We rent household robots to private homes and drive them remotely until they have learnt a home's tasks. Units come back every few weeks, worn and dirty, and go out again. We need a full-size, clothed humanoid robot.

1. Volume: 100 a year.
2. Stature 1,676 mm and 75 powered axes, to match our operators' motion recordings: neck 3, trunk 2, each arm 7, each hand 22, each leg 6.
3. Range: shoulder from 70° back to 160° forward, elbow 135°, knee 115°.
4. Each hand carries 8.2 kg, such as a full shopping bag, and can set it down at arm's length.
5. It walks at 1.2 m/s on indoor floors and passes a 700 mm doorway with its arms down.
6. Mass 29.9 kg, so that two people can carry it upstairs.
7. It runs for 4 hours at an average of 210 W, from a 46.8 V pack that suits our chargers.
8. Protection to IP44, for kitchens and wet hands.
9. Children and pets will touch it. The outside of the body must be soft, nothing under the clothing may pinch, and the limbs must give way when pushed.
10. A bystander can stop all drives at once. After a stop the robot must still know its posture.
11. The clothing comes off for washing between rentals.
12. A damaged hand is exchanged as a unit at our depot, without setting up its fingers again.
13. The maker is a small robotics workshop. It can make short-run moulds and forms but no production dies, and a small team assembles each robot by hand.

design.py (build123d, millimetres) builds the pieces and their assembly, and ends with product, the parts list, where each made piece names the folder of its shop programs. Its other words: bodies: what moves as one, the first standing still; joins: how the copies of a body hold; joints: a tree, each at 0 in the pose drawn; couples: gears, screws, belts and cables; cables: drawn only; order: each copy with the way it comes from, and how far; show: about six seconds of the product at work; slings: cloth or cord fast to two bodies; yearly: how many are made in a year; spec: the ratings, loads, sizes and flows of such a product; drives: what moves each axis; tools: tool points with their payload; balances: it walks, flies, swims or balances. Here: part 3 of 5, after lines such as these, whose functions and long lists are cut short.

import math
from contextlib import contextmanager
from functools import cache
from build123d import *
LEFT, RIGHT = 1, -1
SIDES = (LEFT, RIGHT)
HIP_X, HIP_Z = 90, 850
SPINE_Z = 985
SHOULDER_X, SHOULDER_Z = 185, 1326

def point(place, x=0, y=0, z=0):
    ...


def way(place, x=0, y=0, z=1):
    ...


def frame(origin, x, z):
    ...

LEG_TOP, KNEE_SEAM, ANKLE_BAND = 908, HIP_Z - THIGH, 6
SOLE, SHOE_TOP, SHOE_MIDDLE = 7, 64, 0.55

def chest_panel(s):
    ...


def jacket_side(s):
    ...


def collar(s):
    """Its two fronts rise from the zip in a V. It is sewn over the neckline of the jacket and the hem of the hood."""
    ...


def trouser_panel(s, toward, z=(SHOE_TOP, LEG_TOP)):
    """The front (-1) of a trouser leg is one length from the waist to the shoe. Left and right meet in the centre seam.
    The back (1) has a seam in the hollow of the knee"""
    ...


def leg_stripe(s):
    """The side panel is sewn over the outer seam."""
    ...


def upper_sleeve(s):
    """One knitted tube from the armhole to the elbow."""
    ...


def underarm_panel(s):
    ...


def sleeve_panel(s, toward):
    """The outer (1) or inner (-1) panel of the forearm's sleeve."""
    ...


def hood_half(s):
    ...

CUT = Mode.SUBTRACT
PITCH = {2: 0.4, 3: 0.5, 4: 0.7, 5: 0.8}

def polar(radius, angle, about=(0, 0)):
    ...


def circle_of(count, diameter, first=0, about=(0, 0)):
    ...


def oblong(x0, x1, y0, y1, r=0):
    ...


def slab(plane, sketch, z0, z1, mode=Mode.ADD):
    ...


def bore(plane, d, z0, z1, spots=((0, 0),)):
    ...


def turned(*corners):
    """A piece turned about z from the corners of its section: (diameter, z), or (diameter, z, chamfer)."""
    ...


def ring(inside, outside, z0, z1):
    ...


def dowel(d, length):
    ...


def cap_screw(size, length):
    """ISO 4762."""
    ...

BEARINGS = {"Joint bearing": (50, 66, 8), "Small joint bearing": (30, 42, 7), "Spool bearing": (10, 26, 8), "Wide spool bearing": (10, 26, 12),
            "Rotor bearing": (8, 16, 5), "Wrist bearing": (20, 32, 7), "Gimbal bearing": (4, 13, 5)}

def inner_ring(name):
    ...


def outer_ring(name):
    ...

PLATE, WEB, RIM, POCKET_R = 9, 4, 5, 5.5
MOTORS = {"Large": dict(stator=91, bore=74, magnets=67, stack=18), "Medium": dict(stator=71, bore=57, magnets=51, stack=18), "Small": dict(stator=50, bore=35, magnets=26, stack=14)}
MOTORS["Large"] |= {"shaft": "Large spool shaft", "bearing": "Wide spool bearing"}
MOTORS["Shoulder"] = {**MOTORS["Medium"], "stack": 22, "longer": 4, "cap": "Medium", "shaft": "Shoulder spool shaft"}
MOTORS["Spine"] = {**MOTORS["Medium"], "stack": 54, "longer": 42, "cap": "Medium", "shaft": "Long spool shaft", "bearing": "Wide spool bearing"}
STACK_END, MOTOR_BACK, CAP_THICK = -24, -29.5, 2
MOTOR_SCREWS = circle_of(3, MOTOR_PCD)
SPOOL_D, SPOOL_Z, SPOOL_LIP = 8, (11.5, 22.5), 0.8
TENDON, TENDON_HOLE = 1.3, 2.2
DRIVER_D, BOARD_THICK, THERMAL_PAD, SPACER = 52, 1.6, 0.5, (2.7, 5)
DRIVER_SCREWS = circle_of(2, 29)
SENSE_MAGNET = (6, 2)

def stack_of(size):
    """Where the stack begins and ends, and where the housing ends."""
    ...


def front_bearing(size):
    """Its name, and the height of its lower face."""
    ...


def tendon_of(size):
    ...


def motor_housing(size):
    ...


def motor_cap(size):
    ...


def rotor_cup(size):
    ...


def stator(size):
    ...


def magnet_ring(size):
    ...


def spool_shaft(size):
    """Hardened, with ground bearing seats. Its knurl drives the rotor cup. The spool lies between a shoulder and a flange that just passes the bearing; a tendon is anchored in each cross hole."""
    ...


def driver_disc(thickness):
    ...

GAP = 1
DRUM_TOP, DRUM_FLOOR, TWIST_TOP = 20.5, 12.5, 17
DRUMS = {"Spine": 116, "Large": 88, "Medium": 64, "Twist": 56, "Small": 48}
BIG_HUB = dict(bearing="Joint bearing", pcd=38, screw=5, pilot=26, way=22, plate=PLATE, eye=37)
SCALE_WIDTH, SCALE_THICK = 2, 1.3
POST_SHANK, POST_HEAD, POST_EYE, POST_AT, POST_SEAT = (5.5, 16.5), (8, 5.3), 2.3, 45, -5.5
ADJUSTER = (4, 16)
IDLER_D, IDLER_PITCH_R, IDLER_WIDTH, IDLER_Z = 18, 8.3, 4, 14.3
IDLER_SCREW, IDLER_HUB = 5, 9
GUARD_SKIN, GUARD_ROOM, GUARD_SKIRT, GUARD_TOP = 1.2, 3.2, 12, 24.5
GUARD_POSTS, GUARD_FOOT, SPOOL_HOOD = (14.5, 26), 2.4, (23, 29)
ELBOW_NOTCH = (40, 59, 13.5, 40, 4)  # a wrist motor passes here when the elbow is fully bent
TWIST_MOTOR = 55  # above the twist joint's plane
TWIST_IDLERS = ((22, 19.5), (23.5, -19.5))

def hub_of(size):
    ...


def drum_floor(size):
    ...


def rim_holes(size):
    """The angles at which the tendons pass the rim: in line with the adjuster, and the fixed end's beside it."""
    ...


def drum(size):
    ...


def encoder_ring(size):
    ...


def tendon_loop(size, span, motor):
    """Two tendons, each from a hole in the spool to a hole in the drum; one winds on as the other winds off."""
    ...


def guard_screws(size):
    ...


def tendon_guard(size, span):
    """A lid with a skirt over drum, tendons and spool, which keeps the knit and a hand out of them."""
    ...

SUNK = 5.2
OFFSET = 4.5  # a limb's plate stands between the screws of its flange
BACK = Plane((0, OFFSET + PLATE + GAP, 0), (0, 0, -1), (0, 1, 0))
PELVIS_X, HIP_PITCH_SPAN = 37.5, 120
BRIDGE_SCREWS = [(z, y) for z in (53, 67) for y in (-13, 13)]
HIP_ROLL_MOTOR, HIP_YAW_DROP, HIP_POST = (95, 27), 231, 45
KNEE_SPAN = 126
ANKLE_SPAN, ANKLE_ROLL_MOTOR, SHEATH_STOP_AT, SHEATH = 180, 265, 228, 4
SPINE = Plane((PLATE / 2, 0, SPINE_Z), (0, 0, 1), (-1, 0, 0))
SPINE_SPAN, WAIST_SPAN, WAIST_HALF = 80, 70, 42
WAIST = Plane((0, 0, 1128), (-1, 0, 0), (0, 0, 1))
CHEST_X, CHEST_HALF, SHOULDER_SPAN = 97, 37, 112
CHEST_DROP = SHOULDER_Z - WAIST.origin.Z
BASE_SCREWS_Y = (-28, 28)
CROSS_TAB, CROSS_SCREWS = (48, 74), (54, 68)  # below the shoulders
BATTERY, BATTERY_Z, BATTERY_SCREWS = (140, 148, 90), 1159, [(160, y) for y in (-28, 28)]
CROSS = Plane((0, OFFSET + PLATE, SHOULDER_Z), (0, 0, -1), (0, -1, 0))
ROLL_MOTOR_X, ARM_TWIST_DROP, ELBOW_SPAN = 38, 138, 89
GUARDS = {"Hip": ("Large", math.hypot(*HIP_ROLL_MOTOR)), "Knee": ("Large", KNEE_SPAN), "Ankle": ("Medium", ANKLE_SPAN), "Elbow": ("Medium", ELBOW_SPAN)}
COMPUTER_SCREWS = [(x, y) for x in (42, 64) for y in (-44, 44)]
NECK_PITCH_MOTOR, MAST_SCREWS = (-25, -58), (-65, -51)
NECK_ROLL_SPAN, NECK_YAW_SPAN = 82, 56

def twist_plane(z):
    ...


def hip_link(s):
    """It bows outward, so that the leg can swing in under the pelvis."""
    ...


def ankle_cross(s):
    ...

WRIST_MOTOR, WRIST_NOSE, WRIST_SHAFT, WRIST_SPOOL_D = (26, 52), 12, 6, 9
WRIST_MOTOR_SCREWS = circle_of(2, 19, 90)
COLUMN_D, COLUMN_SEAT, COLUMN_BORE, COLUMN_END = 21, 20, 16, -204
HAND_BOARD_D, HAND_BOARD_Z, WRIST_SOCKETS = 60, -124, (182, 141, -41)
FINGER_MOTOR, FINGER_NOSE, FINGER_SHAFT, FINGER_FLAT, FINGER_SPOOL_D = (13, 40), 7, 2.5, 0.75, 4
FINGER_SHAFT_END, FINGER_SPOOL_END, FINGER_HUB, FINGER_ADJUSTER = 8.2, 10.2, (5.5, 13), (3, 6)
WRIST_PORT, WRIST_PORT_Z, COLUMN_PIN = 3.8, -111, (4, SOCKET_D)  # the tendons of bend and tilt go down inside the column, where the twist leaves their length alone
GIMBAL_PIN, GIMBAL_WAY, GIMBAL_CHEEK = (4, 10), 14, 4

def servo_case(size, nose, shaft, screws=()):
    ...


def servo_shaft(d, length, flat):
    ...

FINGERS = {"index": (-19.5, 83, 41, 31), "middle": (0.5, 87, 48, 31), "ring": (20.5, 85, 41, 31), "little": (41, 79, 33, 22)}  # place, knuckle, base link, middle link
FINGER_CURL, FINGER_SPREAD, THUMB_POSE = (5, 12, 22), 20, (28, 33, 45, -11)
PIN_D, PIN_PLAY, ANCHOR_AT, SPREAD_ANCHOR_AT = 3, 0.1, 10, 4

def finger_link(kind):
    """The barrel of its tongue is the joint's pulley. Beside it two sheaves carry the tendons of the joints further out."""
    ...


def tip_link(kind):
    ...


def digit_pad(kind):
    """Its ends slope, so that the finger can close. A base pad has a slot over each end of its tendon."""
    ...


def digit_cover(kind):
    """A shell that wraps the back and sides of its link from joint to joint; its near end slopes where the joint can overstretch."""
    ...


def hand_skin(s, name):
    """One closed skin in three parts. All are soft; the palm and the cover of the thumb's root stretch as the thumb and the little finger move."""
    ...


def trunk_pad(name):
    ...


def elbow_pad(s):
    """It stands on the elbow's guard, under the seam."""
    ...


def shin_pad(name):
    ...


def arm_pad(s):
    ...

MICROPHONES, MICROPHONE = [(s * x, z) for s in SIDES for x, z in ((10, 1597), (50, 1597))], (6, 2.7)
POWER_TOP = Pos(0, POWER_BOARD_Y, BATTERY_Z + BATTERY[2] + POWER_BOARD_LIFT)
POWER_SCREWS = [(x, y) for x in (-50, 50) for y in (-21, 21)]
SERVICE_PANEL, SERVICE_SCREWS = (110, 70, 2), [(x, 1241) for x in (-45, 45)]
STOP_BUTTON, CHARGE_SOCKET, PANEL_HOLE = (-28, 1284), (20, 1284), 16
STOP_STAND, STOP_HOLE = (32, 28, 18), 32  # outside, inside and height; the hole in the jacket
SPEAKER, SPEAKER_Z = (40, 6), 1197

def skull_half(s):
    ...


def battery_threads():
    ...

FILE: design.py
def make_stop_stand():
    """It brings the stop button's head out through the jacket."""
    outside, inside, height = STOP_STAND
    hole, floor = PANEL_HOLE + 0.2, height - SERVICE_PANEL[2]
    return turned((inside, 0), (outside, 0), (outside, height, 1), (hole, height), (hole, floor), (inside, floor))


def make_panel_nut():
    with BuildPart() as part:
        with BuildSketch():
            RegularPolygon(9.5, 6, major_radius=False)
        extrude(amount=-3)
        bore(Plane.XY, PANEL_HOLE, -3, 0)
    return part.part


# ---------------------------------------------------------------- sizes and hands of the pieces above
def make_large_motor_housing():
    return motor_housing("Large")


def make_large_motor_cap():
    return motor_cap("Large")


def make_large_rotor_cup():
    return rotor_cup("Large")


def make_large_stator():
    return stator("Large")


def make_large_rotor_magnets():
    return magnet_ring("Large")


def make_medium_motor_housing():
    return motor_housing("Medium")


def make_medium_motor_cap():
    return motor_cap("Medium")


def make_medium_rotor_cup():
    return rotor_cup("Medium")


def make_medium_stator():
    return stator("Medium")


def make_medium_rotor_magnets():
    return magnet_ring("Medium")


def make_small_motor_housing():
    return motor_housing("Small")


def make_small_motor_cap():
    return motor_cap("Small")


def make_small_rotor_cup():
    return rotor_cup("Small")


def make_small_stator():
    return stator("Small")


def make_small_rotor_magnets():
    return magnet_ring("Small")


def make_shoulder_motor_housing():
    return motor_housing("Shoulder")


def make_shoulder_rotor_cup():
    return rotor_cup("Shoulder")


def make_shoulder_stator():
    return stator("Shoulder")


def make_shoulder_rotor_magnets():
    return magnet_ring("Shoulder")


def make_spine_motor_housing():
    return motor_housing("Spine")


def make_spine_rotor_cup():
    return rotor_cup("Spine")


def make_spine_stator():
    return stator("Spine")


def make_spine_rotor_magnets():
    return magnet_ring("Spine")


def make_spool_shaft():
    return spool_shaft("Medium")


def make_large_spool_shaft():
    return spool_shaft("Large")


def make_shoulder_spool_shaft():
    return spool_shaft("Shoulder")


def make_long_spool_shaft():
    return spool_shaft("Spine")


def make_encoder_magnet():
    return turned((0, 0), (SENSE_MAGNET[0], 0), SENSE_MAGNET, (0, SENSE_MAGNET[1]))


def make_board_spacer():
    return ring(*SPACER, 0, THERMAL_PAD)


def make_thermal_pad():
    return driver_disc(THERMAL_PAD)


def make_driver_board():
    return driver_disc(BOARD_THICK)


def make_hand_board():
    return ring(COLUMN_D, HAND_BOARD_D, 0, BOARD_THICK)


def make_joint_bearing_outer_ring():
    return outer_ring("Joint bearing")


def make_joint_bearing_inner_ring():
    return inner_ring("Joint bearing")


def make_small_joint_bearing_outer_ring():
    return outer_ring("Small joint bearing")


def make_small_joint_bearing_inner_ring():
    return inner_ring("Small joint bearing")


def make_spool_bearing_outer_ring():
    return outer_ring("Spool bearing")


def make_spool_bearing_inner_ring():
    return inner_ring("Spool bearing")


def make_wide_spool_bearing_outer_ring():
    return outer_ring("Wide spool bearing")


def make_wide_spool_bearing_inner_ring():
    return inner_ring("Wide spool bearing")


def make_rotor_bearing_outer_ring():
    return outer_ring("Rotor bearing")


def make_rotor_bearing_inner_ring():
    return inner_ring("Rotor bearing")


def make_wrist_bearing_outer_ring():
    return outer_ring("Wrist bearing")


def make_wrist_bearing_inner_ring():
    return inner_ring("Wrist bearing")


def make_gimbal_bearing_outer_ring():
    return outer_ring("Gimbal bearing")


def make_gimbal_bearing_inner_ring():
    return inner_ring("Gimbal bearing")


def make_spine_drum():
    return drum("Spine")


def make_spine_encoder_ring():
    return encoder_ring("Spine")


def make_large_drum():
    return drum("Large")


def make_large_encoder_ring():
    return encoder_ring("Large")


def make_medium_drum():
    return drum("Medium")


def make_medium_encoder_ring():
    return encoder_ring("Medium")


def make_twist_drum():
    return drum("Twist")


def make_twist_encoder_ring():
    return encoder_ring("Twist")


def make_small_drum():
    return drum("Small")


def make_small_encoder_ring():
    return encoder_ring("Small")


def make_spine_tendon():
    return tendon_loop("Spine", SPINE_SPAN, "Spine")


def make_waist_tendon():
    return tendon_loop("Large", WAIST_SPAN, "Spine")


def make_hip_pitch_tendon():
    return tendon_loop("Large", HIP_PITCH_SPAN, "Large")


def make_hip_roll_tendon():
    return tendon_loop("Large", math.hypot(*HIP_ROLL_MOTOR), "Large")


def make_knee_tendon():
    return tendon_loop("Large", KNEE_SPAN, "Large")


def make_ankle_tendon():
    return tendon_loop("Medium", ANKLE_SPAN, "Large")


def make_shoulder_pitch_tendon():
    return tendon_loop("Large", SHOULDER_SPAN, "Shoulder")


def make_elbow_tendon():
    return tendon_loop("Medium", ELBOW_SPAN, "Medium")


def make_neck_pitch_tendon():
    return tendon_loop("Small", math.hypot(*NECK_PITCH_MOTOR), "Small")


def make_neck_roll_tendon():
    return tendon_loop("Small", NECK_ROLL_SPAN, "Small")


def make_neck_yaw_tendon():
    return tendon_loop("Small", NECK_YAW_SPAN, "Small")


def make_screw_m2x6_with_thread_lock():
    return cap_screw(2, 6)


def make_screw_m3x8_with_thread_lock():
    return cap_screw(3, 8)


def make_screw_m4x16_with_thread_lock():
    return cap_screw(4, 16)


def make_screw_m4x20_with_thread_lock():
    return cap_screw(4, 20)


def make_screw_m5x16_with_thread_lock():
    return cap_screw(5, 16)


def make_screw_m5x20_with_thread_lock():
    return cap_screw(5, 20)


def make_screw_m3x8_with_nylon_patch():
    return cap_screw(3, 8)


def make_hip_link_left():
    return hip_link(LEFT)


def make_hip_link_right():
    return hip_link(RIGHT)


def make_ankle_cross_left():
    return ankle_cross(LEFT)


def make_ankle_cross_right():
    return ankle_cross(RIGHT)


def make_wrist_motor():
    return servo_case(WRIST_MOTOR, WRIST_NOSE, WRIST_SHAFT, WRIST_MOTOR_SCREWS)


def make_finger_motor():
    return servo_case(FINGER_MOTOR, FINGER_NOSE, FINGER_SHAFT)


def make_finger_motor_shaft():
    return servo_shaft(FINGER_SHAFT, FINGER_SHAFT_END, FINGER_FLAT)


def make_column_pin():
    return dowel(*COLUMN_PIN)


def make_gimbal_pin():
    return dowel(*GIMBAL_PIN)


def make_finger_pin_10():
    return dowel(PIN_D, 10)


def make_finger_pin_20():
    return dowel(PIN_D, 20)


def make_finger_pin_12():
    return dowel(PIN_D, 12)


def make_finger_pin_16():
    return dowel(PIN_D, 16)


def make_long_finger_base_link():
    return finger_link("Long finger base")


def make_long_finger_base_pad():
    return digit_pad("Long finger base")


def make_long_finger_base_cover():
    return digit_cover("Long finger base")


def make_finger_base_link():
    return finger_link("Finger base")


def make_finger_base_pad():
    return digit_pad("Finger base")


def make_finger_base_cover():
    return digit_cover("Finger base")


def make_little_finger_base_link():
    return finger_link("Little finger base")


def make_little_finger_base_pad():
    return digit_pad("Little finger base")


def make_little_finger_base_cover():
    return digit_cover("Little finger base")


def make_finger_middle_link():
    return finger_link("Finger middle")


def make_finger_middle_pad():
    return digit_pad("Finger middle")


def make_finger_middle_cover():
    return digit_cover("Finger middle")


def make_little_finger_middle_link():
    return finger_link("Little finger middle")


def make_little_finger_middle_pad():
    return digit_pad("Little finger middle")


def make_little_finger_middle_cover():
    return digit_cover("Little finger middle")


def make_fingertip_link():
    return tip_link("Fingertip")


def make_fingertip_pad():
    return digit_pad("Fingertip")


def make_fingertip_cover():
    return digit_cover("Fingertip")


def make_thumb_link():
    return finger_link("Thumb")


def make_thumb_pad():
    return digit_pad("Thumb")


def make_thumb_cover():
    return digit_cover("Thumb")


def make_thumb_tip_link():
    return tip_link("Thumb tip")


def make_thumb_tip_pad():
    return digit_pad("Thumb tip")


def make_thumb_tip_cover():
    return digit_cover("Thumb tip")


def make_breast_pad():
    return trunk_pad("Breast pad")


def make_rib_pad():
    return trunk_pad("Rib pad")


def make_back_pad():
    return trunk_pad("Back pad")


def make_flank_pad():
    return trunk_pad("Flank pad")


def make_belly_pad():
    return trunk_pad("Belly pad")


def make_seat_pad():
    return trunk_pad("Seat pad")


def make_calf_pad():
    return shin_pad("Calf pad")


def make_shin_pad():
    return shin_pad("Shin pad")


def make_palm_pad_left():
    return hand_skin(LEFT, "palm")


def make_hand_cover_left():
    return hand_skin(LEFT, "back")


def make_thumb_root_cover_left():
    return hand_skin(LEFT, "thumb")


def make_arm_pad_left():
    return arm_pad(LEFT)


def make_elbow_pad_left():
    return elbow_pad(LEFT)


def make_skull_left():
    return skull_half(LEFT)


def make_hood_left():
    return hood_half(LEFT)


def make_collar_left():
    return collar(LEFT)


def make_jacket_left():
    return jacket_side(LEFT)


def make_chest_panel_left():
    return chest_panel(LEFT)


def make_sleeve_outer_left():
    return sleeve_panel(LEFT, 1)


def make_sleeve_inner_left():
    return sleeve_panel(LEFT, -1)


def make_leg_front_left():
    return trouser_panel(LEFT, -1)


def make_leg_back_left():
    return trouser_panel(LEFT, 1, (SHOE_TOP, KNEE_SEAM))


def make_leg_stripe_left():
    return leg_stripe(LEFT)


def make_palm_pad_right():
    return hand_skin(RIGHT, "palm")


def make_hand_cover_right():
    return hand_skin(RIGHT, "back")


def make_thumb_root_cover_right():
    return hand_skin(RIGHT, "thumb")


def make_arm_pad_right():
    return arm_pad(RIGHT)


def make_elbow_pad_right():
    return elbow_pad(RIGHT)


def make_skull_right():
    return skull_half(RIGHT)


def make_hood_right():
    return hood_half(RIGHT)


def make_collar_right():
    return collar(RIGHT)


def make_jacket_right():
    return jacket_side(RIGHT)


def make_chest_panel_right():
    return chest_panel(RIGHT)


def make_sleeve_outer_right():
    return sleeve_panel(RIGHT, 1)


def make_sleeve_inner_right():
    return sleeve_panel(RIGHT, -1)


def make_leg_front_right():
    return trouser_panel(RIGHT, -1)


def make_leg_back_right():
    return trouser_panel(RIGHT, 1, (SHOE_TOP, KNEE_SEAM))


def make_leg_stripe_right():
    return leg_stripe(RIGHT)


def make_upper_sleeve_left():
    return upper_sleeve(LEFT)


def make_underarm_panel_left():
    return underarm_panel(LEFT)


def make_upper_sleeve_right():
    return upper_sleeve(RIGHT)


def make_underarm_panel_right():
    return underarm_panel(RIGHT)


def make_hip_guard():
    return tendon_guard(*GUARDS["Hip"])


def make_knee_guard():
    return tendon_guard(*GUARDS["Knee"])


def make_ankle_guard():
    return tendon_guard(*GUARDS["Ankle"])


def make_elbow_guard():
    blank = tendon_guard(*GUARDS["Elbow"])
    with BuildPart() as part:
        add(blank)
        slab(Plane.XY, oblong(*ELBOW_NOTCH), PLATE, GUARD_TOP, CUT)
    return part.part


def make_screw_m5x20_with_nylon_patch():
    return cap_screw(5, 20)


def make_thigh_back_left():
    return trouser_panel(LEFT, 1, (KNEE_SEAM, LEG_TOP))


def make_thigh_back_right():
    return trouser_panel(RIGHT, 1, (KNEE_SEAM, LEG_TOP))


def make_microphone():
    return dowel(*MICROPHONE)


def make_speaker():
    return turned((0, 0), (20, 0), (20, 2), (SPEAKER[0], 4), SPEAKER, (SPEAKER[0] - 4, SPEAKER[1]), (12, 4), (0, 5))


def make_stop_button():
    return turned((0, -18), (13, -18), (13, -10), (PANEL_HOLE, -10), (PANEL_HOLE, 0), (20, 0), (20, 3), (14, 3), (14, 7), (29, 7), (29, 14, 3), (0, 14))


def make_charging_socket():
    return turned((0, -14), (12, -14), (12, -10), (PANEL_HOLE, -10), (PANEL_HOLE, 0), (21, 0), (21, 2), (15, 2), (15, 7), (12, 7), (12, -2), (0, -2))


# ---------------------------------------------------------------- parts list
ALU_6061, ALU_7075 = "aluminium 6061-T6", "aluminium 7075-T6"
DARK_KNIT, LIGHT_KNIT, HOOD_KNIT, SHOE_KNIT, BAND_KNIT = "#363647 fabric", "#8f8da9 fabric", "#6f6f88 fabric", "#4d536b fabric", "#47475c fabric"
SOFT_HAND_FINISH, PAD_FINISH = "#e2dcd2 rubber", "#454545 rubber"


def made(folder, material, finish, **more):
    return {"folder": folder, "material": material, "finish": finish, **more}


def bought(name, finish, grams, material, **more):
    return {"bought": name, "finish": finish, "grams": grams, "material": material, **more}


def tapped(plane, size, depth, spots):
    return [{"male": False, "d": size, "pitch": PITCH[size], "from": tuple(point(plane.location, x, y)), "to": tuple(point(plane.location, x, y, -depth))} for x, y in spots]


PIECES = {
    "Large motor housing": made("large_motor_housing", ALU_6061, "aluminium"),
    "Large motor cap": made("large_motor_cap", ALU_6061, "aluminium"),
    "Large rotor cup": made("large_rotor_cup", ALU_6061, "aluminium"),
    "Large stator": bought("frameless torque motor 91 x 18, bore 67, 1.75 N m, 48 V", "copper", 305, "laminated silicon steel"),
    "Large rotor magnets": bought("frameless torque motor 91 x 18, bore 67, 1.75 N m, 48 V", "nickel", 90, "neodymium magnets"),
    "Medium motor housing": made("medium_motor_housing", ALU_6061, "aluminium"),
    "Medium motor cap": made("medium_motor_cap", ALU_6061, "aluminium"),
    "Medium rotor cup": made("medium_rotor_cup", ALU_6061, "aluminium"),
    "Medium stator": bought("frameless torque motor 71 x 18, bore 51, 1.05 N m, 48 V", "copper", 190, "laminated silicon steel"),
    "Medium rotor magnets": bought("frameless torque motor 71 x 18, bore 51, 1.05 N m, 48 V", "nickel", 57, "neodymium magnets"),
    "Small motor housing": made("small_motor_housing", ALU_6061, "aluminium"),
    "Small motor cap": made("small_motor_cap", ALU_6061, "aluminium"),
    "Small rotor cup": made("small_rotor_cup", ALU_6061, "aluminium"),
    "Small stator": bought("frameless torque motor 50 x 14, bore 26, 0.32 N m, 48 V", "copper", 112, "laminated silicon steel"),
    "Small rotor magnets": bought("frameless torque motor 50 x 14, bore 26, 0.32 N m, 48 V", "nickel", 44, "neodymium magnets"),
    "Shoulder motor housing": made("shoulder_motor_housing", ALU_6061, "aluminium"),
    "Shoulder rotor cup": made("shoulder_rotor_cup", ALU_6061, "aluminium"),

    "Shoulder stator": bought("frameless torque motor 71 x 22, bore 51, 1.3 N m, 48 V", "copper", 227, "laminated silicon steel"),
    "Shoulder rotor magnets": bought("frameless torque motor 71 x 22, bore 51, 1.3 N m, 48 V", "nickel", 70, "neodymium magnets"),
    "Spine motor housing": made("spine_motor_housing", ALU_6061, "aluminium"),
    "Spine rotor cup": made("spine_rotor_cup", ALU_6061, "aluminium"),
    "Spine stator": bought("frameless torque motor 71 x 54, bore 51, 3 N m, 48 V", "copper", 520, "laminated silicon steel"),
    "Spine rotor magnets": bought("frameless torque motor 71 x 54, bore 51, 3 N m, 48 V", "nickel", 171, "neodymium magnets"),
    "Spool shaft": made("spool_shaft", "alloy steel 42CrMo4", "ground steel"),
    "Shoulder spool shaft": made("shoulder_spool_shaft", "alloy steel 42CrMo4", "ground steel"),
    "Long spool shaft": made("long_spool_shaft", "alloy steel 42CrMo4", "ground steel"),
    "Encoder magnet": bought("diametrically magnetised neodymium disc 6 x 2", "nickel", 0.4, "neodymium magnets"),
    "Board spacer": bought("small washer ISO 7092, 2.7 x 5 x 0.5", "steel", 0.06, "steel"),
    "Thermal pad": made("thermal_pad", "silicone", "#7fa6c9 rubber"),
    "Driver board": made("driver_board", "FR4", "green plastic"),
    "Hand board": made("hand_board", "FR4", "green plastic"),
    "Power board": made("power_board", "FR4", "green plastic"),
    "Joint bearing outer ring": bought("thin section bearing 50 x 66 x 8, four-point, 5 kN", "ground steel", 37, "bearing steel"),
    "Joint bearing inner ring": bought("thin section bearing 50 x 66 x 8, four-point, 5 kN", "ground steel", 25.4, "bearing steel"),
    "Small joint bearing outer ring": bought("thin section bearing 30 x 42 x 7, four-point, 2.9 kN", "ground steel", 16, "bearing steel"),
    "Small joint bearing inner ring": bought("thin section bearing 30 x 42 x 7, four-point, 2.9 kN", "ground steel", 10, "bearing steel"),
    "Spool bearing outer ring": {"bought": "BEARING 6000"},
    "Spool bearing inner ring": {"bought": "BEARING 6000"},
    "Wide spool bearing outer ring": bought("double row ball bearing 3000, 10 x 26 x 12, 3.25 kN", "ground steel", 15, "bearing steel"),
    "Wide spool bearing inner ring": bought("double row ball bearing 3000, 10 x 26 x 12, 3.25 kN", "ground steel", 7, "bearing steel"),
    "Rotor bearing outer ring": {"bought": "BEARING 688"},
    "Rotor bearing inner ring": {"bought": "BEARING 688"},
    "Wrist bearing outer ring": {"bought": "BEARING 6804"},
    "Wrist bearing inner ring": {"bought": "BEARING 6804"},
    "Gimbal bearing outer ring": {"bought": "BEARING 624"},
    "Gimbal bearing inner ring": {"bought": "BEARING 624"},
    "Anchor post": made("anchor_post", "alloy steel 42CrMo4", "blackened steel"),
    "Tendon adjuster": bought("hollow cable adjusting screw M4 x 16, bore 2.2, 12.9, with nylon patch", "blackened steel", 1, "steel", threads=[{"male": True, "d": ADJUSTER[0], "pitch": PITCH[ADJUSTER[0]], "from": [0, 0, 5], "to": [0, 0, -ADJUSTER[1] / 2]}]),
    "Spine drum": made("spine_drum", ALU_7075, "aluminium"),
    "Spine encoder ring": bought("magnetic encoder ring 120, bore 116, absolute", "black plastic", 3.9, "bonded ferrite"),
    "Large drum": made("large_drum", ALU_6061, "aluminium"),
    "Large encoder ring": bought("magnetic encoder ring 92, bore 88, absolute", "black plastic", 2.9, "bonded ferrite"),
    "Medium drum": made("medium_drum", ALU_6061, "aluminium"),
    "Medium encoder ring": bought("magnetic encoder ring 68, bore 64, absolute", "black plastic", 2.1, "bonded ferrite"),
    "Twist drum": made("twist_drum", ALU_6061, "aluminium"),
    "Twist encoder ring": bought("magnetic encoder ring 60, bore 56, absolute", "black plastic", 1.9, "bonded ferrite"),
    "Small drum": made("small_drum", ALU_6061, "aluminium"),
    "Small encoder ring": bought("magnetic encoder ring 52, bore 48, absolute", "black plastic", 1.6, "bonded ferrite"),
    "Encoder head": bought("magnetic encoder read head, absolute 16 bit, 3.3 V", "green plastic", 0.4, "FR4"),
    "Spine tendon": bought("pre-stretched braided UHMWPE cord 1.3 mm, 3 kN, two pairs with spliced stoppers for the spine", "white plastic", 2, "UHMWPE cord", flexible=True),
    "Waist tendon": bought("pre-stretched braided UHMWPE cord 1.3 mm, 3 kN, two pairs with spliced stoppers for the waist", "white plastic", 2, "UHMWPE cord", flexible=True),
    "Hip pitch tendon": bought("pre-stretched braided UHMWPE cord 1 mm, 1.9 kN, two pairs with spliced stoppers for the hip pitch", "white plastic", 2, "UHMWPE cord", flexible=True),
    "Hip roll tendon": bought("pre-stretched braided UHMWPE cord 1 mm, 1.9 kN, two pairs with spliced stoppers for the hip roll", "white plastic", 2, "UHMWPE cord", flexible=True),
    "Knee tendon": bought("pre-stretched braided UHMWPE cord 1 mm, 1.9 kN, two pairs with spliced stoppers for the knee", "white plastic", 2, "UHMWPE cord", flexible=True),
    "Ankle tendon": bought("pre-stretched braided UHMWPE cord 1 mm, 1.9 kN, two pairs with spliced stoppers for the ankle", "white plastic", 2, "UHMWPE cord", flexible=True),
    "Shoulder pitch tendon": bought("pre-stretched braided UHMWPE cord 1.3 mm, 3 kN, two lengths with spliced stoppers for the shoulder pitch", "white plastic", 1, "UHMWPE cord", flexible=True),
    "Elbow tendon": bought("pre-stretched braided UHMWPE cord 1.3 mm, 3 kN, two lengths with spliced stoppers for the elbow", "white plastic", 1, "UHMWPE cord", flexible=True),
    "Neck pitch tendon": bought("pre-stretched braided UHMWPE cord 1.3 mm, 3 kN, two lengths with spliced stoppers for the neck pitch", "white plastic", 1, "UHMWPE cord", flexible=True),
    "Neck roll tendon": bought("pre-stretched braided UHMWPE cord 1.3 mm, 3 kN, two lengths with spliced stoppers for the neck roll", "white plastic", 1, "UHMWPE cord", flexible=True),
    "Neck yaw tendon": bought("pre-stretched braided UHMWPE cord 1.3 mm, 3 kN, two lengths with spliced stoppers for the neck yaw", "white plastic", 1, "UHMWPE cord", flexible=True),
    "Idler": bought("grooved steel idler pulley 5 x 18 x 4 on a PTFE-lined bush, 7 kN", "steel", 6, "bearing steel"),
    "Screw M2x6 with thread lock": {"bought": "ISO4762 M2x6"},
    "Screw M3x8 with thread lock": {"bought": "ISO4762 M3x8"},
    "Screw M4x16 with thread lock": {"bought": "ISO4762 M4x16"},
    "Screw M4x20 with thread lock": {"bought": "ISO4762 M4x20"},
    "Screw M5x16 with thread lock": {"bought": "ISO4762 M5x16"},
    "Screw M5x20 with thread lock": {"bought": "ISO4762 M5x20"},
    "Screw M3x8 with nylon patch": {"bought": "ISO4762 M3x8"},
    "Screw M5x20 with nylon patch": {"bought": "ISO4762 M5x20"},
    "Pelvis side": made("pelvis_side", ALU_7075, "aluminium"),
    "Pelvis bridge": made("pelvis_bridge", ALU_7075, "aluminium"),
    "Waist link": made("waist_link", ALU_7075, "aluminium"),
    "Thigh link": made("thigh_link", ALU_7075, "aluminium"),
    "Upper arm link": made("upper_arm_link", ALU_7075, "aluminium"),
    "Hip yoke": made("hip_yoke", ALU_7075, "aluminium"),
    "Hip link left": made("hip_link_left", ALU_7075, "aluminium"),
    "Hip link right": made("hip_link_right", ALU_7075, "aluminium"),
    "Shin link": made("shin_link", ALU_7075, "aluminium"),
    "Sheath stop": made("sheath_stop", ALU_7075, "aluminium"),
    "Ankle cross left": made("ankle_cross_left", ALU_7075, "aluminium"),
    "Ankle cross right": made("ankle_cross_right", ALU_7075, "aluminium"),
    "Foot": made("foot", ALU_7075, "aluminium"),
    "Chest base": made("chest_base", ALU_7075, "aluminium"),
    "Chest side": made("chest_side", ALU_7075, "aluminium"),
    "Shoulder bridge": made("shoulder_bridge", ALU_7075, "aluminium"),
    "Shoulder yoke": made("shoulder_yoke", ALU_7075, "aluminium"),
    "Shoulder link": made("shoulder_link", ALU_7075, "aluminium"),
    "Neck mast": made("neck_mast", ALU_7075, "aluminium"),
    "Neck cross": made("neck_cross", ALU_7075, "aluminium"),
    "Neck link": made("neck_link", ALU_7075, "aluminium"),
    "Head plate": made("head_plate", ALU_7075, "aluminium"),
    "Forearm link": made("forearm_link", ALU_7075, "aluminium"),
    "Wrist fork": made("wrist_fork", ALU_7075, "aluminium"),
    "Wrist gimbal": made("wrist_gimbal", ALU_7075, "aluminium"),
    "Palm frame": made("palm_frame", ALU_7075, "aluminium"),
    "Palm wing": made("palm_wing", ALU_7075, "aluminium"),
    "Motor carrier": made("motor_carrier", ALU_7075, "aluminium"),
    "Knuckle": made("knuckle", ALU_7075, "aluminium"),
    "Forearm column": made("forearm_column", ALU_7075, "aluminium"),
    "Spool guard": made("spool_guard", ALU_6061, "aluminium"),
    "Hip guard": made("hip_guard", "PETG", "dark grey plastic"),
    "Knee guard": made("knee_guard", "PETG", "dark grey plastic"),
    "Ankle guard": made("ankle_guard", "PETG", "dark grey plastic"),
    "Elbow guard": made("elbow_guard", "PETG", "dark grey plastic"),
    "Spool hood": made("spool_hood", "PETG", "dark grey plastic"),
    "Circlip": bought("external circlip DIN 471, 20 x 1.2", "blackened steel", 1.3, "spring steel", flexible=True),
    "Wrist motor": bought("brushless servo motor 26 x 52 with 111:1 planetary gearbox, encoder and driver, 48 V, separate 12 V logic input, 2.4 N m, 120 rpm", "black paint", 120, "steel", threads=tapped(Plane.XY, 3, -6, WRIST_MOTOR_SCREWS)),
    "Wrist motor shaft": bought("brushless servo motor 26 x 52 with 111:1 planetary gearbox, encoder and driver, 48 V, separate 12 V logic input, 2.4 N m, 120 rpm", "steel", 5, "steel"),
    "Finger motor": bought("brushless servo motor 13 x 40 with 256:1 planetary gearbox, encoder and driver, 12 V, separate 12 V logic input, 0.35 N m, 100 rpm", "nickel", 23, "steel"),
    "Finger motor shaft": bought("brushless servo motor 13 x 40 with 256:1 planetary gearbox, encoder and driver, 12 V, separate 12 V logic input, 0.35 N m, 100 rpm", "steel", 0.4, "steel"),
    "Wrist spool": made("wrist_spool", "brass C360", "brass"),
    "Finger spool": made("finger_spool", "brass C360", "brass"),
    "Finger tendon adjuster": bought("hollow cable adjusting screw M3 x 6, bore 0.9, with nylon patch", "steel", 0.25, "stainless steel", threads=[{"male": True, "d": FINGER_ADJUSTER[0], "pitch": PITCH[FINGER_ADJUSTER[0]], "from": [0, 0, 1], "to": [0, 0, -FINGER_ADJUSTER[1] / 2]}]),
    "Column pin": {"bought": "ISO2338 4x28"},
    "Gimbal pin": {"bought": "ISO2338 4x10"},
    "Finger pin 10": {"bought": "ISO2338 3x10"},
    "Finger pin 12": {"bought": "ISO2338 3x12"},
    "Finger pin 16": {"bought": "ISO2338 3x16"},
    "Finger pin 20": {"bought": "ISO2338 3x20"},
    "Finger sheave": made("finger_sheave", "brass C360", "nickel"),
    "Pivot cap": made("pivot_cap", ALU_7075, "polished aluminium"),
    "Long finger base link": made("long_finger_base_link", ALU_7075, "polished aluminium"),
    "Long finger base pad": made("long_finger_base_pad", "silicone", PAD_FINISH),
    "Long finger base cover": made("long_finger_base_cover", "silicone", SOFT_HAND_FINISH),
    "Finger base link": made("finger_base_link", ALU_7075, "polished aluminium"),
    "Finger base pad": made("finger_base_pad", "silicone", PAD_FINISH),
    "Finger base cover": made("finger_base_cover", "silicone", SOFT_HAND_FINISH),
    "Little finger base link": made("little_finger_base_link", ALU_7075, "polished aluminium"),
    "Little finger base pad": made("little_finger_base_pad", "silicone", PAD_FINISH),
    "Little finger base cover": made("little_finger_base_cover", "silicone", SOFT_HAND_FINISH),
    "Finger middle link": made("finger_middle_link", ALU_7075, "polished aluminium"),
    "Finger middle pad": made("finger_middle_pad", "silicone", PAD_FINISH),
    "Finger middle cover": made("finger_middle_cover", "silicone", SOFT_HAND_FINISH),
    "Little finger middle link": made("little_finger_middle_link", ALU_7075, "polished aluminium"),
    "Little finger middle pad": made("little_finger_middle_pad", "silicone", PAD_FINISH),
    "Little finger middle cover": made("little_finger_middle_cover", "silicone", SOFT_HAND_FINISH),
    "Fingertip link": made("fingertip_link", ALU_7075, "polished aluminium"),
    "Fingertip pad": made("fingertip_pad", "silicone", PAD_FINISH),
    "Fingertip cover": made("fingertip_cover", "silicone", SOFT_HAND_FINISH),
    "Thumb link": made("thumb_link", ALU_7075, "polished aluminium"),
    "Thumb pad": made("thumb_pad", "silicone", PAD_FINISH),
    "Thumb cover": made("thumb_cover", "silicone", SOFT_HAND_FINISH),
    "Thumb tip link": made("thumb_tip_link", ALU_7075, "polished aluminium"),
    "Thumb tip pad": made("thumb_tip_pad", "silicone", PAD_FINISH),
    "Thumb tip cover": made("thumb_tip_cover", "silicone", SOFT_HAND_FINISH),
    "Thumb root link": made("thumb_root_link", ALU_7075, "polished aluminium"),
    "Breast pad": made("breast_pad", "foam", "dark grey foam"),
    "Rib pad": made("rib_pad", "foam", "dark grey foam"),
    "Back pad": made("back_pad", "foam", "dark grey foam"),
    "Flank pad": made("flank_pad", "foam", "dark grey foam"),
    "Belly pad": made("belly_pad", "foam", "dark grey foam"),
    "Seat pad": made("seat_pad", "foam", "dark grey foam"),
    "Crotch pad": made("crotch_pad", "foam", DARK_KNIT),
    "Thigh pad": made("thigh_pad", "foam", "dark grey foam"),
    "Hamstring pad": made("hamstring_pad", "foam", "dark grey foam"),
    "Knee pad": made("knee_pad", "foam", "dark grey foam"),
    "Shoulder pad": made("shoulder_pad", "foam", "dark grey foam"),
    "Calf pad": made("calf_pad", "foam", "dark grey foam"),
    "Shin pad": made("shin_pad", "foam", "dark grey foam"),
    "Palm pad left": made("palm_pad_left", "silicone", PAD_FINISH),
    "Thumb root cover left": made("thumb_root_cover_left", "silicone", SOFT_HAND_FINISH),
    "Hand cover left": made("hand_cover_left", "rubber", SOFT_HAND_FINISH),
    "Arm pad left": made("arm_pad_left", "foam", "dark grey foam"),
    "Elbow pad left": made("elbow_pad_left", "foam", "dark grey foam"),
    "Skull left": made("skull_left", "ABS", "black plastic"),
    "Hood left": made("hood_left", "fabric", HOOD_KNIT),
    "Collar left": made("collar_left", "fabric", BAND_KNIT),
    "Jacket left": made("jacket_left", "fabric", DARK_KNIT),
    "Chest panel left": made("chest_panel_left", "fabric", "white fabric"),
    "Upper sleeve left": made("upper_sleeve_left", "fabric", LIGHT_KNIT),
    "Underarm panel left": made("underarm_panel_left", "fabric", DARK_KNIT),
    "Sleeve outer left": made("sleeve_outer_left", "fabric", LIGHT_KNIT),
    "Sleeve inner left": made("sleeve_inner_left", "fabric", DARK_KNIT),
    "Leg front left": made("leg_front_left", "fabric", DARK_KNIT),
    "Thigh back left": made("thigh_back_left", "fabric", DARK_KNIT),
    "Leg back left": made("leg_back_left", "fabric", DARK_KNIT),
    "Leg stripe left": made("leg_stripe_left", "fabric", LIGHT_KNIT),
    "Palm pad right": made("palm_pad_right", "silicone", PAD_FINISH),
    "Thumb root cover right": made("thumb_root_cover_right", "silicone", SOFT_HAND_FINISH),
    "Hand cover right": made("hand_cover_right", "rubber", SOFT_HAND_FINISH),
    "Arm pad right": made("arm_pad_right", "foam", "dark grey foam"),
    "Elbow pad right": made("elbow_pad_right", "foam", "dark grey foam"),
    "Skull right": made("skull_right", "ABS", "black plastic"),
    "Hood right": made("hood_right", "fabric", HOOD_KNIT),
    "Collar right": made("collar_right", "fabric", BAND_KNIT),
    "Jacket right": made("jacket_right", "fabric", DARK_KNIT),
    "Chest panel right": made("chest_panel_right", "fabric", "white fabric"),
    "Upper sleeve right": made("upper_sleeve_right", "fabric", LIGHT_KNIT),
    "Underarm panel right": made("underarm_panel_right", "fabric", DARK_KNIT),
    "Sleeve outer right": made("sleeve_outer_right", "fabric", LIGHT_KNIT),
    "Sleeve inner right": made("sleeve_inner_right", "fabric", DARK_KNIT),
    "Leg front right": made("leg_front_right", "fabric", DARK_KNIT),
    "Thigh back right": made("thigh_back_right", "fabric", DARK_KNIT),
    "Leg back right": made("leg_back_right", "fabric", DARK_KNIT),
    "Leg stripe right": made("leg_stripe_right", "fabric", LIGHT_KNIT),
    "Shoe upper": made("shoe_upper", "fabric", SHOE_KNIT),
    "Collar back": made("collar_back", "fabric", BAND_KNIT),
    "Sole": made("sole", "rubber", "dark grey rubber"),
    "Visor": made("visor", "PC", "#14161f gloss plastic"),
    "Face frame": made("face_frame", "ABS", "black plastic"),
    "Skull lug": made("skull_lug", "ABS", "black plastic"),
    "Service panel": made("service_panel", "aluminium 5052-H32", "aluminium"),
    "Stop stand": made("stop_stand", ALU_6061, "aluminium"),
    "Waistband": bought("knitted elastic waistband webbing, sewn to a ring", BAND_KNIT, 30, "fabric"),
    "Ankle band": bought("knitted elastic 6 mm, sewn to a ring", SHOE_KNIT, 1, "fabric"),
    "Cuff": bought("tubular rib-knit elastic cuff band, folded to 8 mm", HOOD_KNIT, 3, "fabric"),
    "Zip": bought("nylon coil zip No. 5 on its tape, with slider, 530 mm", "black plastic", 8, "fabric"),
    "Hood piping": bought("knit-covered piping cord 7 mm", "#8b8aa3 fabric", 9, "fabric"),
    "Camera": bought("fisheye camera module, 8.85 megapixels, 90 Hz", "black plastic", 14, "plastic"),
    "Microphone": bought("digital microphone in a 6 mm can, 3.3 V, with leads", "aluminium", 0.2, "aluminium"),
    "Speaker": bought("small loudspeaker 40 x 6, 8 ohm, 2 W", "black plastic", 12, "steel"),
    "Battery": bought("lithium-ion battery pack 13S4P, 46.8 V 20 Ah, 936 Wh, 60 A peak, with protection board, fuse and thermistor", "#27406b plastic", 3950, "PC-ABS V0", threads=[thread for holes in battery_threads() for thread in tapped(*holes)]),
    "Computer": bought("GPU computer module on its carrier, with radios, inertial sensor, CAN ports, heat sink and fan, 48 V 60 W", "black anodised aluminium", 480, "aluminium", threads=tapped(Plane.XY.offset(PLATE), 4, -10, COMPUTER_SCREWS)),
    "Stop button": bought("emergency stop button 16 mm, 29 mm head, twist release, 2 NC", "red plastic", 18, "plastic", threads=[{"male": True, "d": PANEL_HOLE, "pitch": 1, "from": [0, 0, 0], "to": [0, 0, -10]}]),
    "Charging socket": bought("round panel socket 16 mm, 2 pins, 60 V 40 A", "nickel", 12, "brass", threads=[{"male": True, "d": PANEL_HOLE, "pitch": 1, "from": [0, 0, 0], "to": [0, 0, -10]}]),
    "Panel nut": bought("panel nut M16 x 1", "nickel", 3, "brass", threads=[{"male": False, "d": PANEL_HOLE, "pitch": 1, "from": [0, 0, 0], "to": [0, 0, -3]}]),
    "Large spool shaft": made("large_spool_shaft", "alloy steel 42CrMo4", "ground steel"),
}

# ---------------------------------------------------------------- putting it together
places, bodies, joins, joints, couples, drives, cables, slings, tools = {}, {"pelvis": []}, [], [], [], [], [], [], []
order, benches = [], []
NAME = {LEFT: "left", RIGHT: "right"}
UPRIGHT = Location()
FLIP = Rot(X=180)
# Lasting and peak torque at the spool, N m. A ring motor's lasting torque is what it gives under the knit, cooled through its link: 12 kPa at the air gap,
# about 30 W of heat for an 18 mm stack. Its peak, 65 kPa, lasts for seconds; the driver cuts the current back as the winding warms.
MOTOR_TORQUE = {"Spine": (3, 17.9), "Large": (1.75, 10), "Shoulder": (1.3, 7.3), "Medium": (1.05, 6), "Small": (0.32, 1.2), "Wrist": (2.4, 3.6), "Finger": (0.35, 0.53)}
# The servos' motors give 29 and 2.1 mN m lasting; their gearboxes pass on 75 and 65 %, and set the peak. Degrees a second at the spool:
SERVO_SPEED = {"Wrist": 720, "Finger": 600}
# A fine sheath turns through 300 degrees in all, on PTFE with a friction of 0.05. Each sheave that a finger's tendon passes takes its share on top.
EFFICIENCY = {"direct": 0.96, "idlers": 0.9, "sheath": 0.85, "liner": 0.8, "fine sheath": 0.72, "sheave": 0.92}
# N m, set in the drivers to spare the waist link and the tendons
PEAK_LIMITS = {"spine pitch": 200, "spine yaw": 100, **{f"{side} {joint}": limit for side in NAME.values() for joint, limit in (("hip pitch", 80), ("hip roll", 80), ("knee", 80), ("ankle pitch", 58))}}


def copy_of(piece, place, body):
    places.setdefault(piece, []).append(place)
    bodies.setdefault(body, []).append(last(piece))
    return bodies[body][-1]


def last(piece):
    return f"{piece}-{len(places[piece])}"


def step(names, come=None, travel=30, **words):
    steps = benches[-1] if benches else order
    steps.append({"put": names, **({"from": tuple(come), "travel": travel} if come is not None and steps else {}), **words})


def put(piece, place, body, come=None, travel=30, **held):
    """One copy in one step. It comes from the direction come in its own frame; held names its joins."""
    name = copy_of(piece, place, body)
    step([name], way(place, *come) if come else None, travel)
    joins.extend([name, other, kind] for kind, others in held.items() for other in ([others] if isinstance(others, str) else others))
    return name


def pulled_on(name):
    """Knit is stretched over a hand, a foot or the stop button."""
    (benches[-1] if benches else order)[-1]["in_place"] = "threaded"
    return name


@contextmanager
def aside(name, come=None, travel=30):
    """What is put inside this block is built on the bench, and then fitted as one."""
    benches.append([])
    yield
    steps = benches.pop()
    (benches[-1] if benches else order).append({"group": name, "steps": steps})
    step(["@" + name], come, travel)


UP, DOWN = (0, 0, 1), (0, 0, -1)


def screws(size, length, place, spots, z, body, below=False, sunk=0, lock="thread lock"):
    names = [copy_of(f"Screw M{size}x{length} with {lock}", place * Pos(x, y, z) * (FLIP if below else UPRIGHT), body) for x, y in spots]
    step(names, way(place, z=-1 if below else 1), length + sunk + 1)


def bearing(kind, place, fixed, turning, come, travel, seat=None, shaft=None, fit="press"):
    outer, inner = copy_of(f"{kind} outer ring", place, fixed), copy_of(f"{kind} inner ring", place, turning)
    step([outer, inner], way(place, *come), travel)
    joins.extend([a, b, how] for a, b, how in ((outer, seat, fit), (inner, shaft, "press")) if b)
    return outer, inner


def made_way(joint):
    """What must move first, as on a person: an arm crosses in front of the chest, and a leg or finger needs its neighbours aside."""
    side, _, axis = joint.partition(" ")
    finger, names = axis.removesuffix(" spread"), list(FINGERS)
    if finger in FINGERS:
        apart = FINGER_SPREAD if side == "left" else -FINGER_SPREAD
        return {f"{side} {other} spread": apart if names.index(other) > names.index(finger) else -apart for other in names if other != finger}
    return {"shoulder roll": {f"{side} shoulder pitch": 90}, "hip roll": {f"{other} hip roll": 45 for other in NAME.values() if other != side}}.get(axis)


def hinge(name, on, moves, at, axis, low, high):
    """The ranges are a person's, counted from the stance as drawn"""
    after = made_way(name)
    joints.append({"name": name, "type": "hinge", "on": on, "moves": moves, "at": tuple(at), "axis": tuple(axis), "range": [low, high], **({"after": after} if after else {})})


def rotor_joint(joint, on, place):
    joints.append({"name": f"{joint} rotor", "type": "hinge", "on": on, "moves": f"{joint} rotor", "at": tuple(point(place)), "axis": tuple(way(place))})
    return f"{joint} rotor"


def drive(joint, motor, ratio, speed, run, wheel=None, belt=None, sheaves=0):
    size, fixed, turning, spool = motor
    couples.append({"follows": f"{joint} rotor", "drive": joint, **({"between": [spool, wheel], "belt": belt} if belt else {"cable": True, "ratio": round(ratio, 2)})})
    rated, peak = (round(torque * ratio * EFFICIENCY[run] * EFFICIENCY["sheave"] ** sheaves, 2) for torque in MOTOR_TORQUE[size])
    drives.append({"joint": joint, "by": [fixed, turning], "rated": rated, "peak": min(peak, PEAK_LIMITS.get(joint, peak)), "speed": speed})
    # A motor turns with every joint that its tendons pass; only the last of them is listed
    chain, _, axis = joint.rpartition(" ")
    passed = {"middle": "base", "end": "middle", "tilt": "bend", **({"spread": "base", "base": "opposition", "middle": "spread"} if chain.endswith("thumb") else {})}.get(axis)
    if passed:
        drives[-1]["with"] = f"{chain} {passed}"


def ratio_of(size, motor):
    d, _ = tendon_of(motor[0])
    return (DRUMS[size] + d) / (SPOOL_D + d)


def cable(d, finish, *stations):
    cables.append({"d": d, "finish": finish, "through": [[body, tuple(at), tuple(direction.normalized())] for body, at, direction in stations]})


def via(body, place, at, direction):
    return body, point(place, *at), way(place, *direction)


drivers, windings, encoders = {}, {}, {}


def ring_motor(size, joint, place, body):
    rotor, more = rotor_joint(joint, body, place), MOTOR_BACK - stack_of(size)[2]
    back, (kind, nose) = place * Pos(0, 0, MOTOR_BACK - more), front_bearing(size)
    board = back * Pos(0, 0, -THERMAL_PAD) * FLIP
    with aside(f"{joint} motor", way(place, *DOWN), SPOOL_Z[1] + 2):
        housing = put(f"{size} motor housing", place, body)
        _, front = bearing(kind, place * Pos(0, 0, nose), body, rotor, DOWN, 40 + more, seat=housing)
        wound = put(f"{size} stator", place, body, DOWN, 30 + more, glue=housing)
        with aside(f"{joint} rotor", way(place, *DOWN), 55 + more):
            cup = put(f"{size} rotor cup", place, rotor)
            shaft = put(MOTORS[size].get("shaft", "Spool shaft"), place, rotor, DOWN if size == "Spine" else UP, 50 + more, press=cup)
            magnets = put(f"{size} rotor magnets", place, rotor, DOWN, 30 + more, glue=cup)
        with aside(f"{joint} cap", way(place, *DOWN), 10):
            cap = put(f"{MOTORS[size].get('cap', size)} motor cap", place * Pos(0, 0, -more), body, glue=housing)
            bearing("Rotor bearing", back * Pos(0, 0, CAP_THICK), body, rotor, UP, 10, cap, shaft)
        joins.append([front, shaft, "press"])
        put("Encoder magnet", back, rotor, DOWN, 5, glue=shaft)
        put("Thermal pad", back * FLIP, body, UP, 5)
        step([copy_of("Board spacer", back * FLIP * Pos(*spot), body) for spot in DRIVER_SCREWS], way(board), 5)
        put("Driver board", board, body, UP, 5)
        screws(2, 6, board, DRIVER_SCREWS, BOARD_THICK, body)
    screws(3, 8, place, MOTOR_SCREWS, WEB, body, sunk=DRUM_TOP - WEB)
    drivers[joint], windings[joint] = (body, board), MOTORS[size]["bore"] / 2 + 1
    return size, wound, magnets, shaft


def joint_drum(size, joint, place, plate, body, other, head, first=0):
    """A drum with its bearing and encoder goes into the plate on body; it turns with the other link. head: the angle at which the read head stands."""
    hub, clocked = hub_of(size), place * Rot(Z=first)
    with aside(f"{joint} drum", way(place, *(DOWN if size == "Twist" else UP)), 20):
        wheel = put(f"{size} drum", clocked, other)
        put(f"{size} encoder ring", clocked, other, DOWN, 15, glue=wheel)
        bearing(hub["bearing"], place * Pos(0, 0, PLATE - BEARINGS[hub["bearing"]][2]), body, other, DOWN, 12, plate, wheel, "glue")
        post = clocked * Rot(Z=POST_AT) * Pos(hub["pcd"] / 2, 0, drum_floor(size)) * Rot(Z=-90 * (size == "Small"))
        with aside(f"{joint} anchor", way(place), 28):
            put("Anchor post", post, other, glue=wheel)
            put("Tendon adjuster", post * Pos(0, 0, POST_EYE) * Rot(X=90), other, UP, 14)
    seat = place * Rot(Z=head) * Pos(DRUMS[size] / 2 + SCALE_WIDTH + 0.5, 0, PLATE + GAP * (size == "Twist"))
    put("Encoder head", seat, body, (1, 0, 1), 8, glue=plate)
    encoders[joint] = body, place, seat
    return wheel


def drum_screws(size, place, body, first=0, sunk=0):
    hub = hub_of(size)
    if hub is BIG_HUB:
        screws(hub["screw"], 20, place, circle_of(4, hub["pcd"], first), -GAP - PLATE, body, below=True, sunk=sunk)
    else:
        screws(hub["screw"], 20, place, circle_of(4, hub["pcd"], first), DRUM_FLOOR, body)


def rope_drive(kind, joint, motor, size, wheel, place, body, speed):
    rope = copy_of(f"{kind} tendon", place, body)
    step([rope], in_place="wound")
    drive(joint, motor, ratio_of(size, motor), speed, "direct", wheel, rope)


def guarded(kind, place, body):
    guard = put(f"{kind} guard", place, body, UP, 16)
    screws(3, 8, place, guard_screws(GUARDS[kind][0]), PLATE + GUARD_FOOT, body, sunk=GUARD_TOP - PLATE, lock="nylon patch")
    return guard


def idlers(place, spots, body):
    step([copy_of("Idler", place * Pos(x, y), body) for x, y in spots], way(place), 15)
    screws(IDLER_SCREW, 16, place, spots, IDLER_Z + IDLER_WIDTH / 2 + 0.5, body)


def round_about(body, place, centre, radius, z, *angles):
    """Stations of a rope that passes these angles on a wheel."""
    sense = 1 if angles[-1] > angles[0] else -1
    return [via(body, place, (*polar(radius, a, centre), z), (*polar(1, a + 90 * sense), 0)) for a in angles]


def arc(start, end):
    count = math.ceil(abs(end - start) / 45)
    return [start + (end - start) * k / count for k in range(count + 1)]


ROPE = "white plastic"
ON_SPOOL = (SPOOL_D + TENDON) / 2


def wound_on(joint, body, place, centre, z, *angles):
    """A tendon's end on its spool, and the place where it leaves."""
    (_, *end), leaves = round_about(body, place, centre, ON_SPOOL, z, *angles)
    return (f"{joint} rotor", *end), leaves


def twist_drive(joint, link, drop, plate, body, other, speed, turn=0):
    """Two idlers turn the tendon from the motor's plane onto the drum."""
    back, foot = link * BACK.location, link * twist_plane(-drop).location
    joint_drum("Twist", joint, foot, plate, body, other, 0, turn + 180)  # the anchor sweeps the back, clear of the harness
    motor = ring_motor("Medium", joint, back * Pos(drop - TWIST_MOTOR, 0), body)
    put("Spool hood", back * Pos(drop - TWIST_MOTOR, 0), body, UP, 16, glue=last("Medium motor housing"))
    idlers(back, [(drop - z, y) for z, y in TWIST_IDLERS], body)
    drive(joint, motor, ratio_of("Twist", motor), speed, "idlers")
    for (z, y), hole in zip(TWIST_IDLERS, rim_holes("Twist")):
        k = 1 if y > 0 else -1
        cable(TENDON, ROPE, *wound_on(joint, body, back, (drop - TWIST_MOTOR, 0), IDLER_Z + k, k * 180, k * 126),
              *round_about(body, back, (drop - z, y), IDLER_PITCH_R, IDLER_Z, k * 126, k * 63, 0),
              *round_about(body, foot, (0, 0), (DRUMS["Twist"] + TENDON) / 2, z - IDLER_PITCH_R, *[180 - k * a for a in (0, 45)]),
              *round_about(other, foot, (0, 0), (DRUMS["Twist"] + TENDON) / 2, z - IDLER_PITCH_R, *arc(180 - k * 55, turn + hole - k * 180)))


def build_trunk():
    waist, spine, cross = WAIST.location, SPINE.location, CROSS.location
    hinge("spine pitch", "pelvis", "waist", (0, 0, SPINE_Z), (1, 0, 0), -30, 60)
    hinge("spine yaw", "waist", "chest", (0, 0, SPINE_Z), UP, -45, 45)
    bridge = put("Pelvis bridge", UPRIGHT, "pelvis")
    with aside("spine", SPINE.z_dir, 10):
        base = put("Chest base", UPRIGHT, "chest")
        yaw_drum = joint_drum("Large", "spine yaw", waist, base, "chest", "waist", 30, 45)
        link = put("Waist link", UPRIGHT, "waist", DOWN, 10)
        drum_screws("Large", waist, "waist", 45)
        wheel = joint_drum("Spine", "spine pitch", spine, link, "waist", "pelvis", 26, 45)
        rope_drive("Spine", "spine pitch", ring_motor("Spine", "spine pitch", spine * Pos(SPINE_SPAN, 0), "waist"), "Spine", wheel, spine, "waist", 180)
        rope_drive("Waist", "spine yaw", ring_motor("Spine", "spine yaw", waist * Pos(WAIST_SPAN, 0) * Rot(Z=180), "chest"), "Large", yaw_drum, waist, "chest", 240)
    drum_screws("Spine", spine, "pelvis", 45)
    for s in SIDES:
        joint, place = f"{NAME[s]} hip pitch", frame((s * PELVIS_X, 0, HIP_Z), UP, (-s, 0, 0))
        with aside(f"{NAME[s]} pelvis side", (s, 0, 0)):
            plate = put("Pelvis side", place, "pelvis")
            wheel = joint_drum("Large", joint, place, plate, "pelvis", f"{NAME[s]} hip yoke", 28)
            motor = ring_motor("Large", joint, place * Pos(HIP_PITCH_SPAN, 0), "pelvis")
        screws(5, 16, place, BRIDGE_SCREWS, SUNK, "pelvis", below=True)
        rope_drive("Hip pitch", joint, motor, "Large", wheel, place, "pelvis", 600)
    sides, roll_motors = {}, {}
    for s in SIDES:
        joint, place = f"{NAME[s]} shoulder pitch", frame((s * CHEST_X, 0, SHOULDER_Z), DOWN, (-s, 0, 0))
        with aside(f"{NAME[s]} chest side", (s, 0, 0)):
            sides[s] = put("Chest side", place, "chest")
            wheel = joint_drum("Large", joint, place, sides[s], "chest", f"{NAME[s]} shoulder yoke", s * 22)
            motor = ring_motor("Shoulder", joint, place * Pos(SHOULDER_SPAN, 0), "chest")
        screws(5, 20, place, [(CHEST_DROP - PLATE / 2, y) for y in BASE_SCREWS_Y], 0, "chest", below=True)
        if s == LEFT:
            with aside("shoulder bridge", (-1, 0, 0)):
                put("Shoulder bridge", UPRIGHT, "chest")
                for k in SIDES:
                    roll_motors[k] = ring_motor("Shoulder", f"{NAME[k]} shoulder roll", cross * Pos(0, k * ROLL_MOTOR_X), "chest")
        screws(5, 16, place, [(x, -s * (OFFSET + PLATE / 2)) for x in CROSS_SCREWS], SUNK, "chest", below=True)
        rope_drive("Shoulder pitch", joint, motor, "Large", wheel, place, "chest", 600)
    return bridge, sides, roll_motors


def build_electronics():
    cross, top = CROSS.location, POWER_TOP
    back = frame((0, BATTERY[1] / 2, 0), (-1, 0, 0), (0, 1, 0))
    put("Computer", cross, "chest", UP)
    screws(4, 16, cross, COMPUTER_SCREWS, 0, "chest", below=True)
    with aside("power pack", (0, 1, 0), 160):
        battery = put("Battery", Pos(0, 0, BATTERY_Z), "chest")
        put("Power board", top, "chest", UP)
        screws(3, 8, top, POWER_SCREWS, BOARD_THICK, "chest", lock="nylon patch")  # liquid lock would crack the battery's case
        with aside("service panel", way(back)):
            plate, stand = put("Service panel", back, "chest"), back * Pos(*STOP_BUTTON, SERVICE_PANEL[2])
            put("Charging socket", back * Pos(*CHARGE_SOCKET, SERVICE_PANEL[2]), "chest", UP)
            put("Panel nut", back * Pos(*CHARGE_SOCKET), "chest", DOWN)
            with aside("stop button", way(back)):
                put("Stop stand", stand, "chest", glue=plate)
                put("Stop button", stand * Pos(0, 0, STOP_STAND[2]), "chest", UP)
                put("Panel nut", stand * Pos(0, 0, STOP_STAND[2] - SERVICE_PANEL[2]), "chest", DOWN)
        screws(3, 8, back, SERVICE_SCREWS, SERVICE_PANEL[2], "chest", lock="nylon patch")
    for s in SIDES:
        screws(5, 20, frame((s * CHEST_X, 0, SHOULDER_Z), DOWN, (-s, 0, 0)), BATTERY_SCREWS, 0, "chest", below=True, lock="nylon patch")
    put("Speaker", frame((0, -BATTERY[1] / 2, SPEAKER_Z), (1, 0, 0), (0, -1, 0)), "chest", UP, glue=battery)
    return battery


def yoke_place(joint, s):
    """The right yoke is the left one, turned over."""
    return joint * Rot(Y=90 - 90 * s)
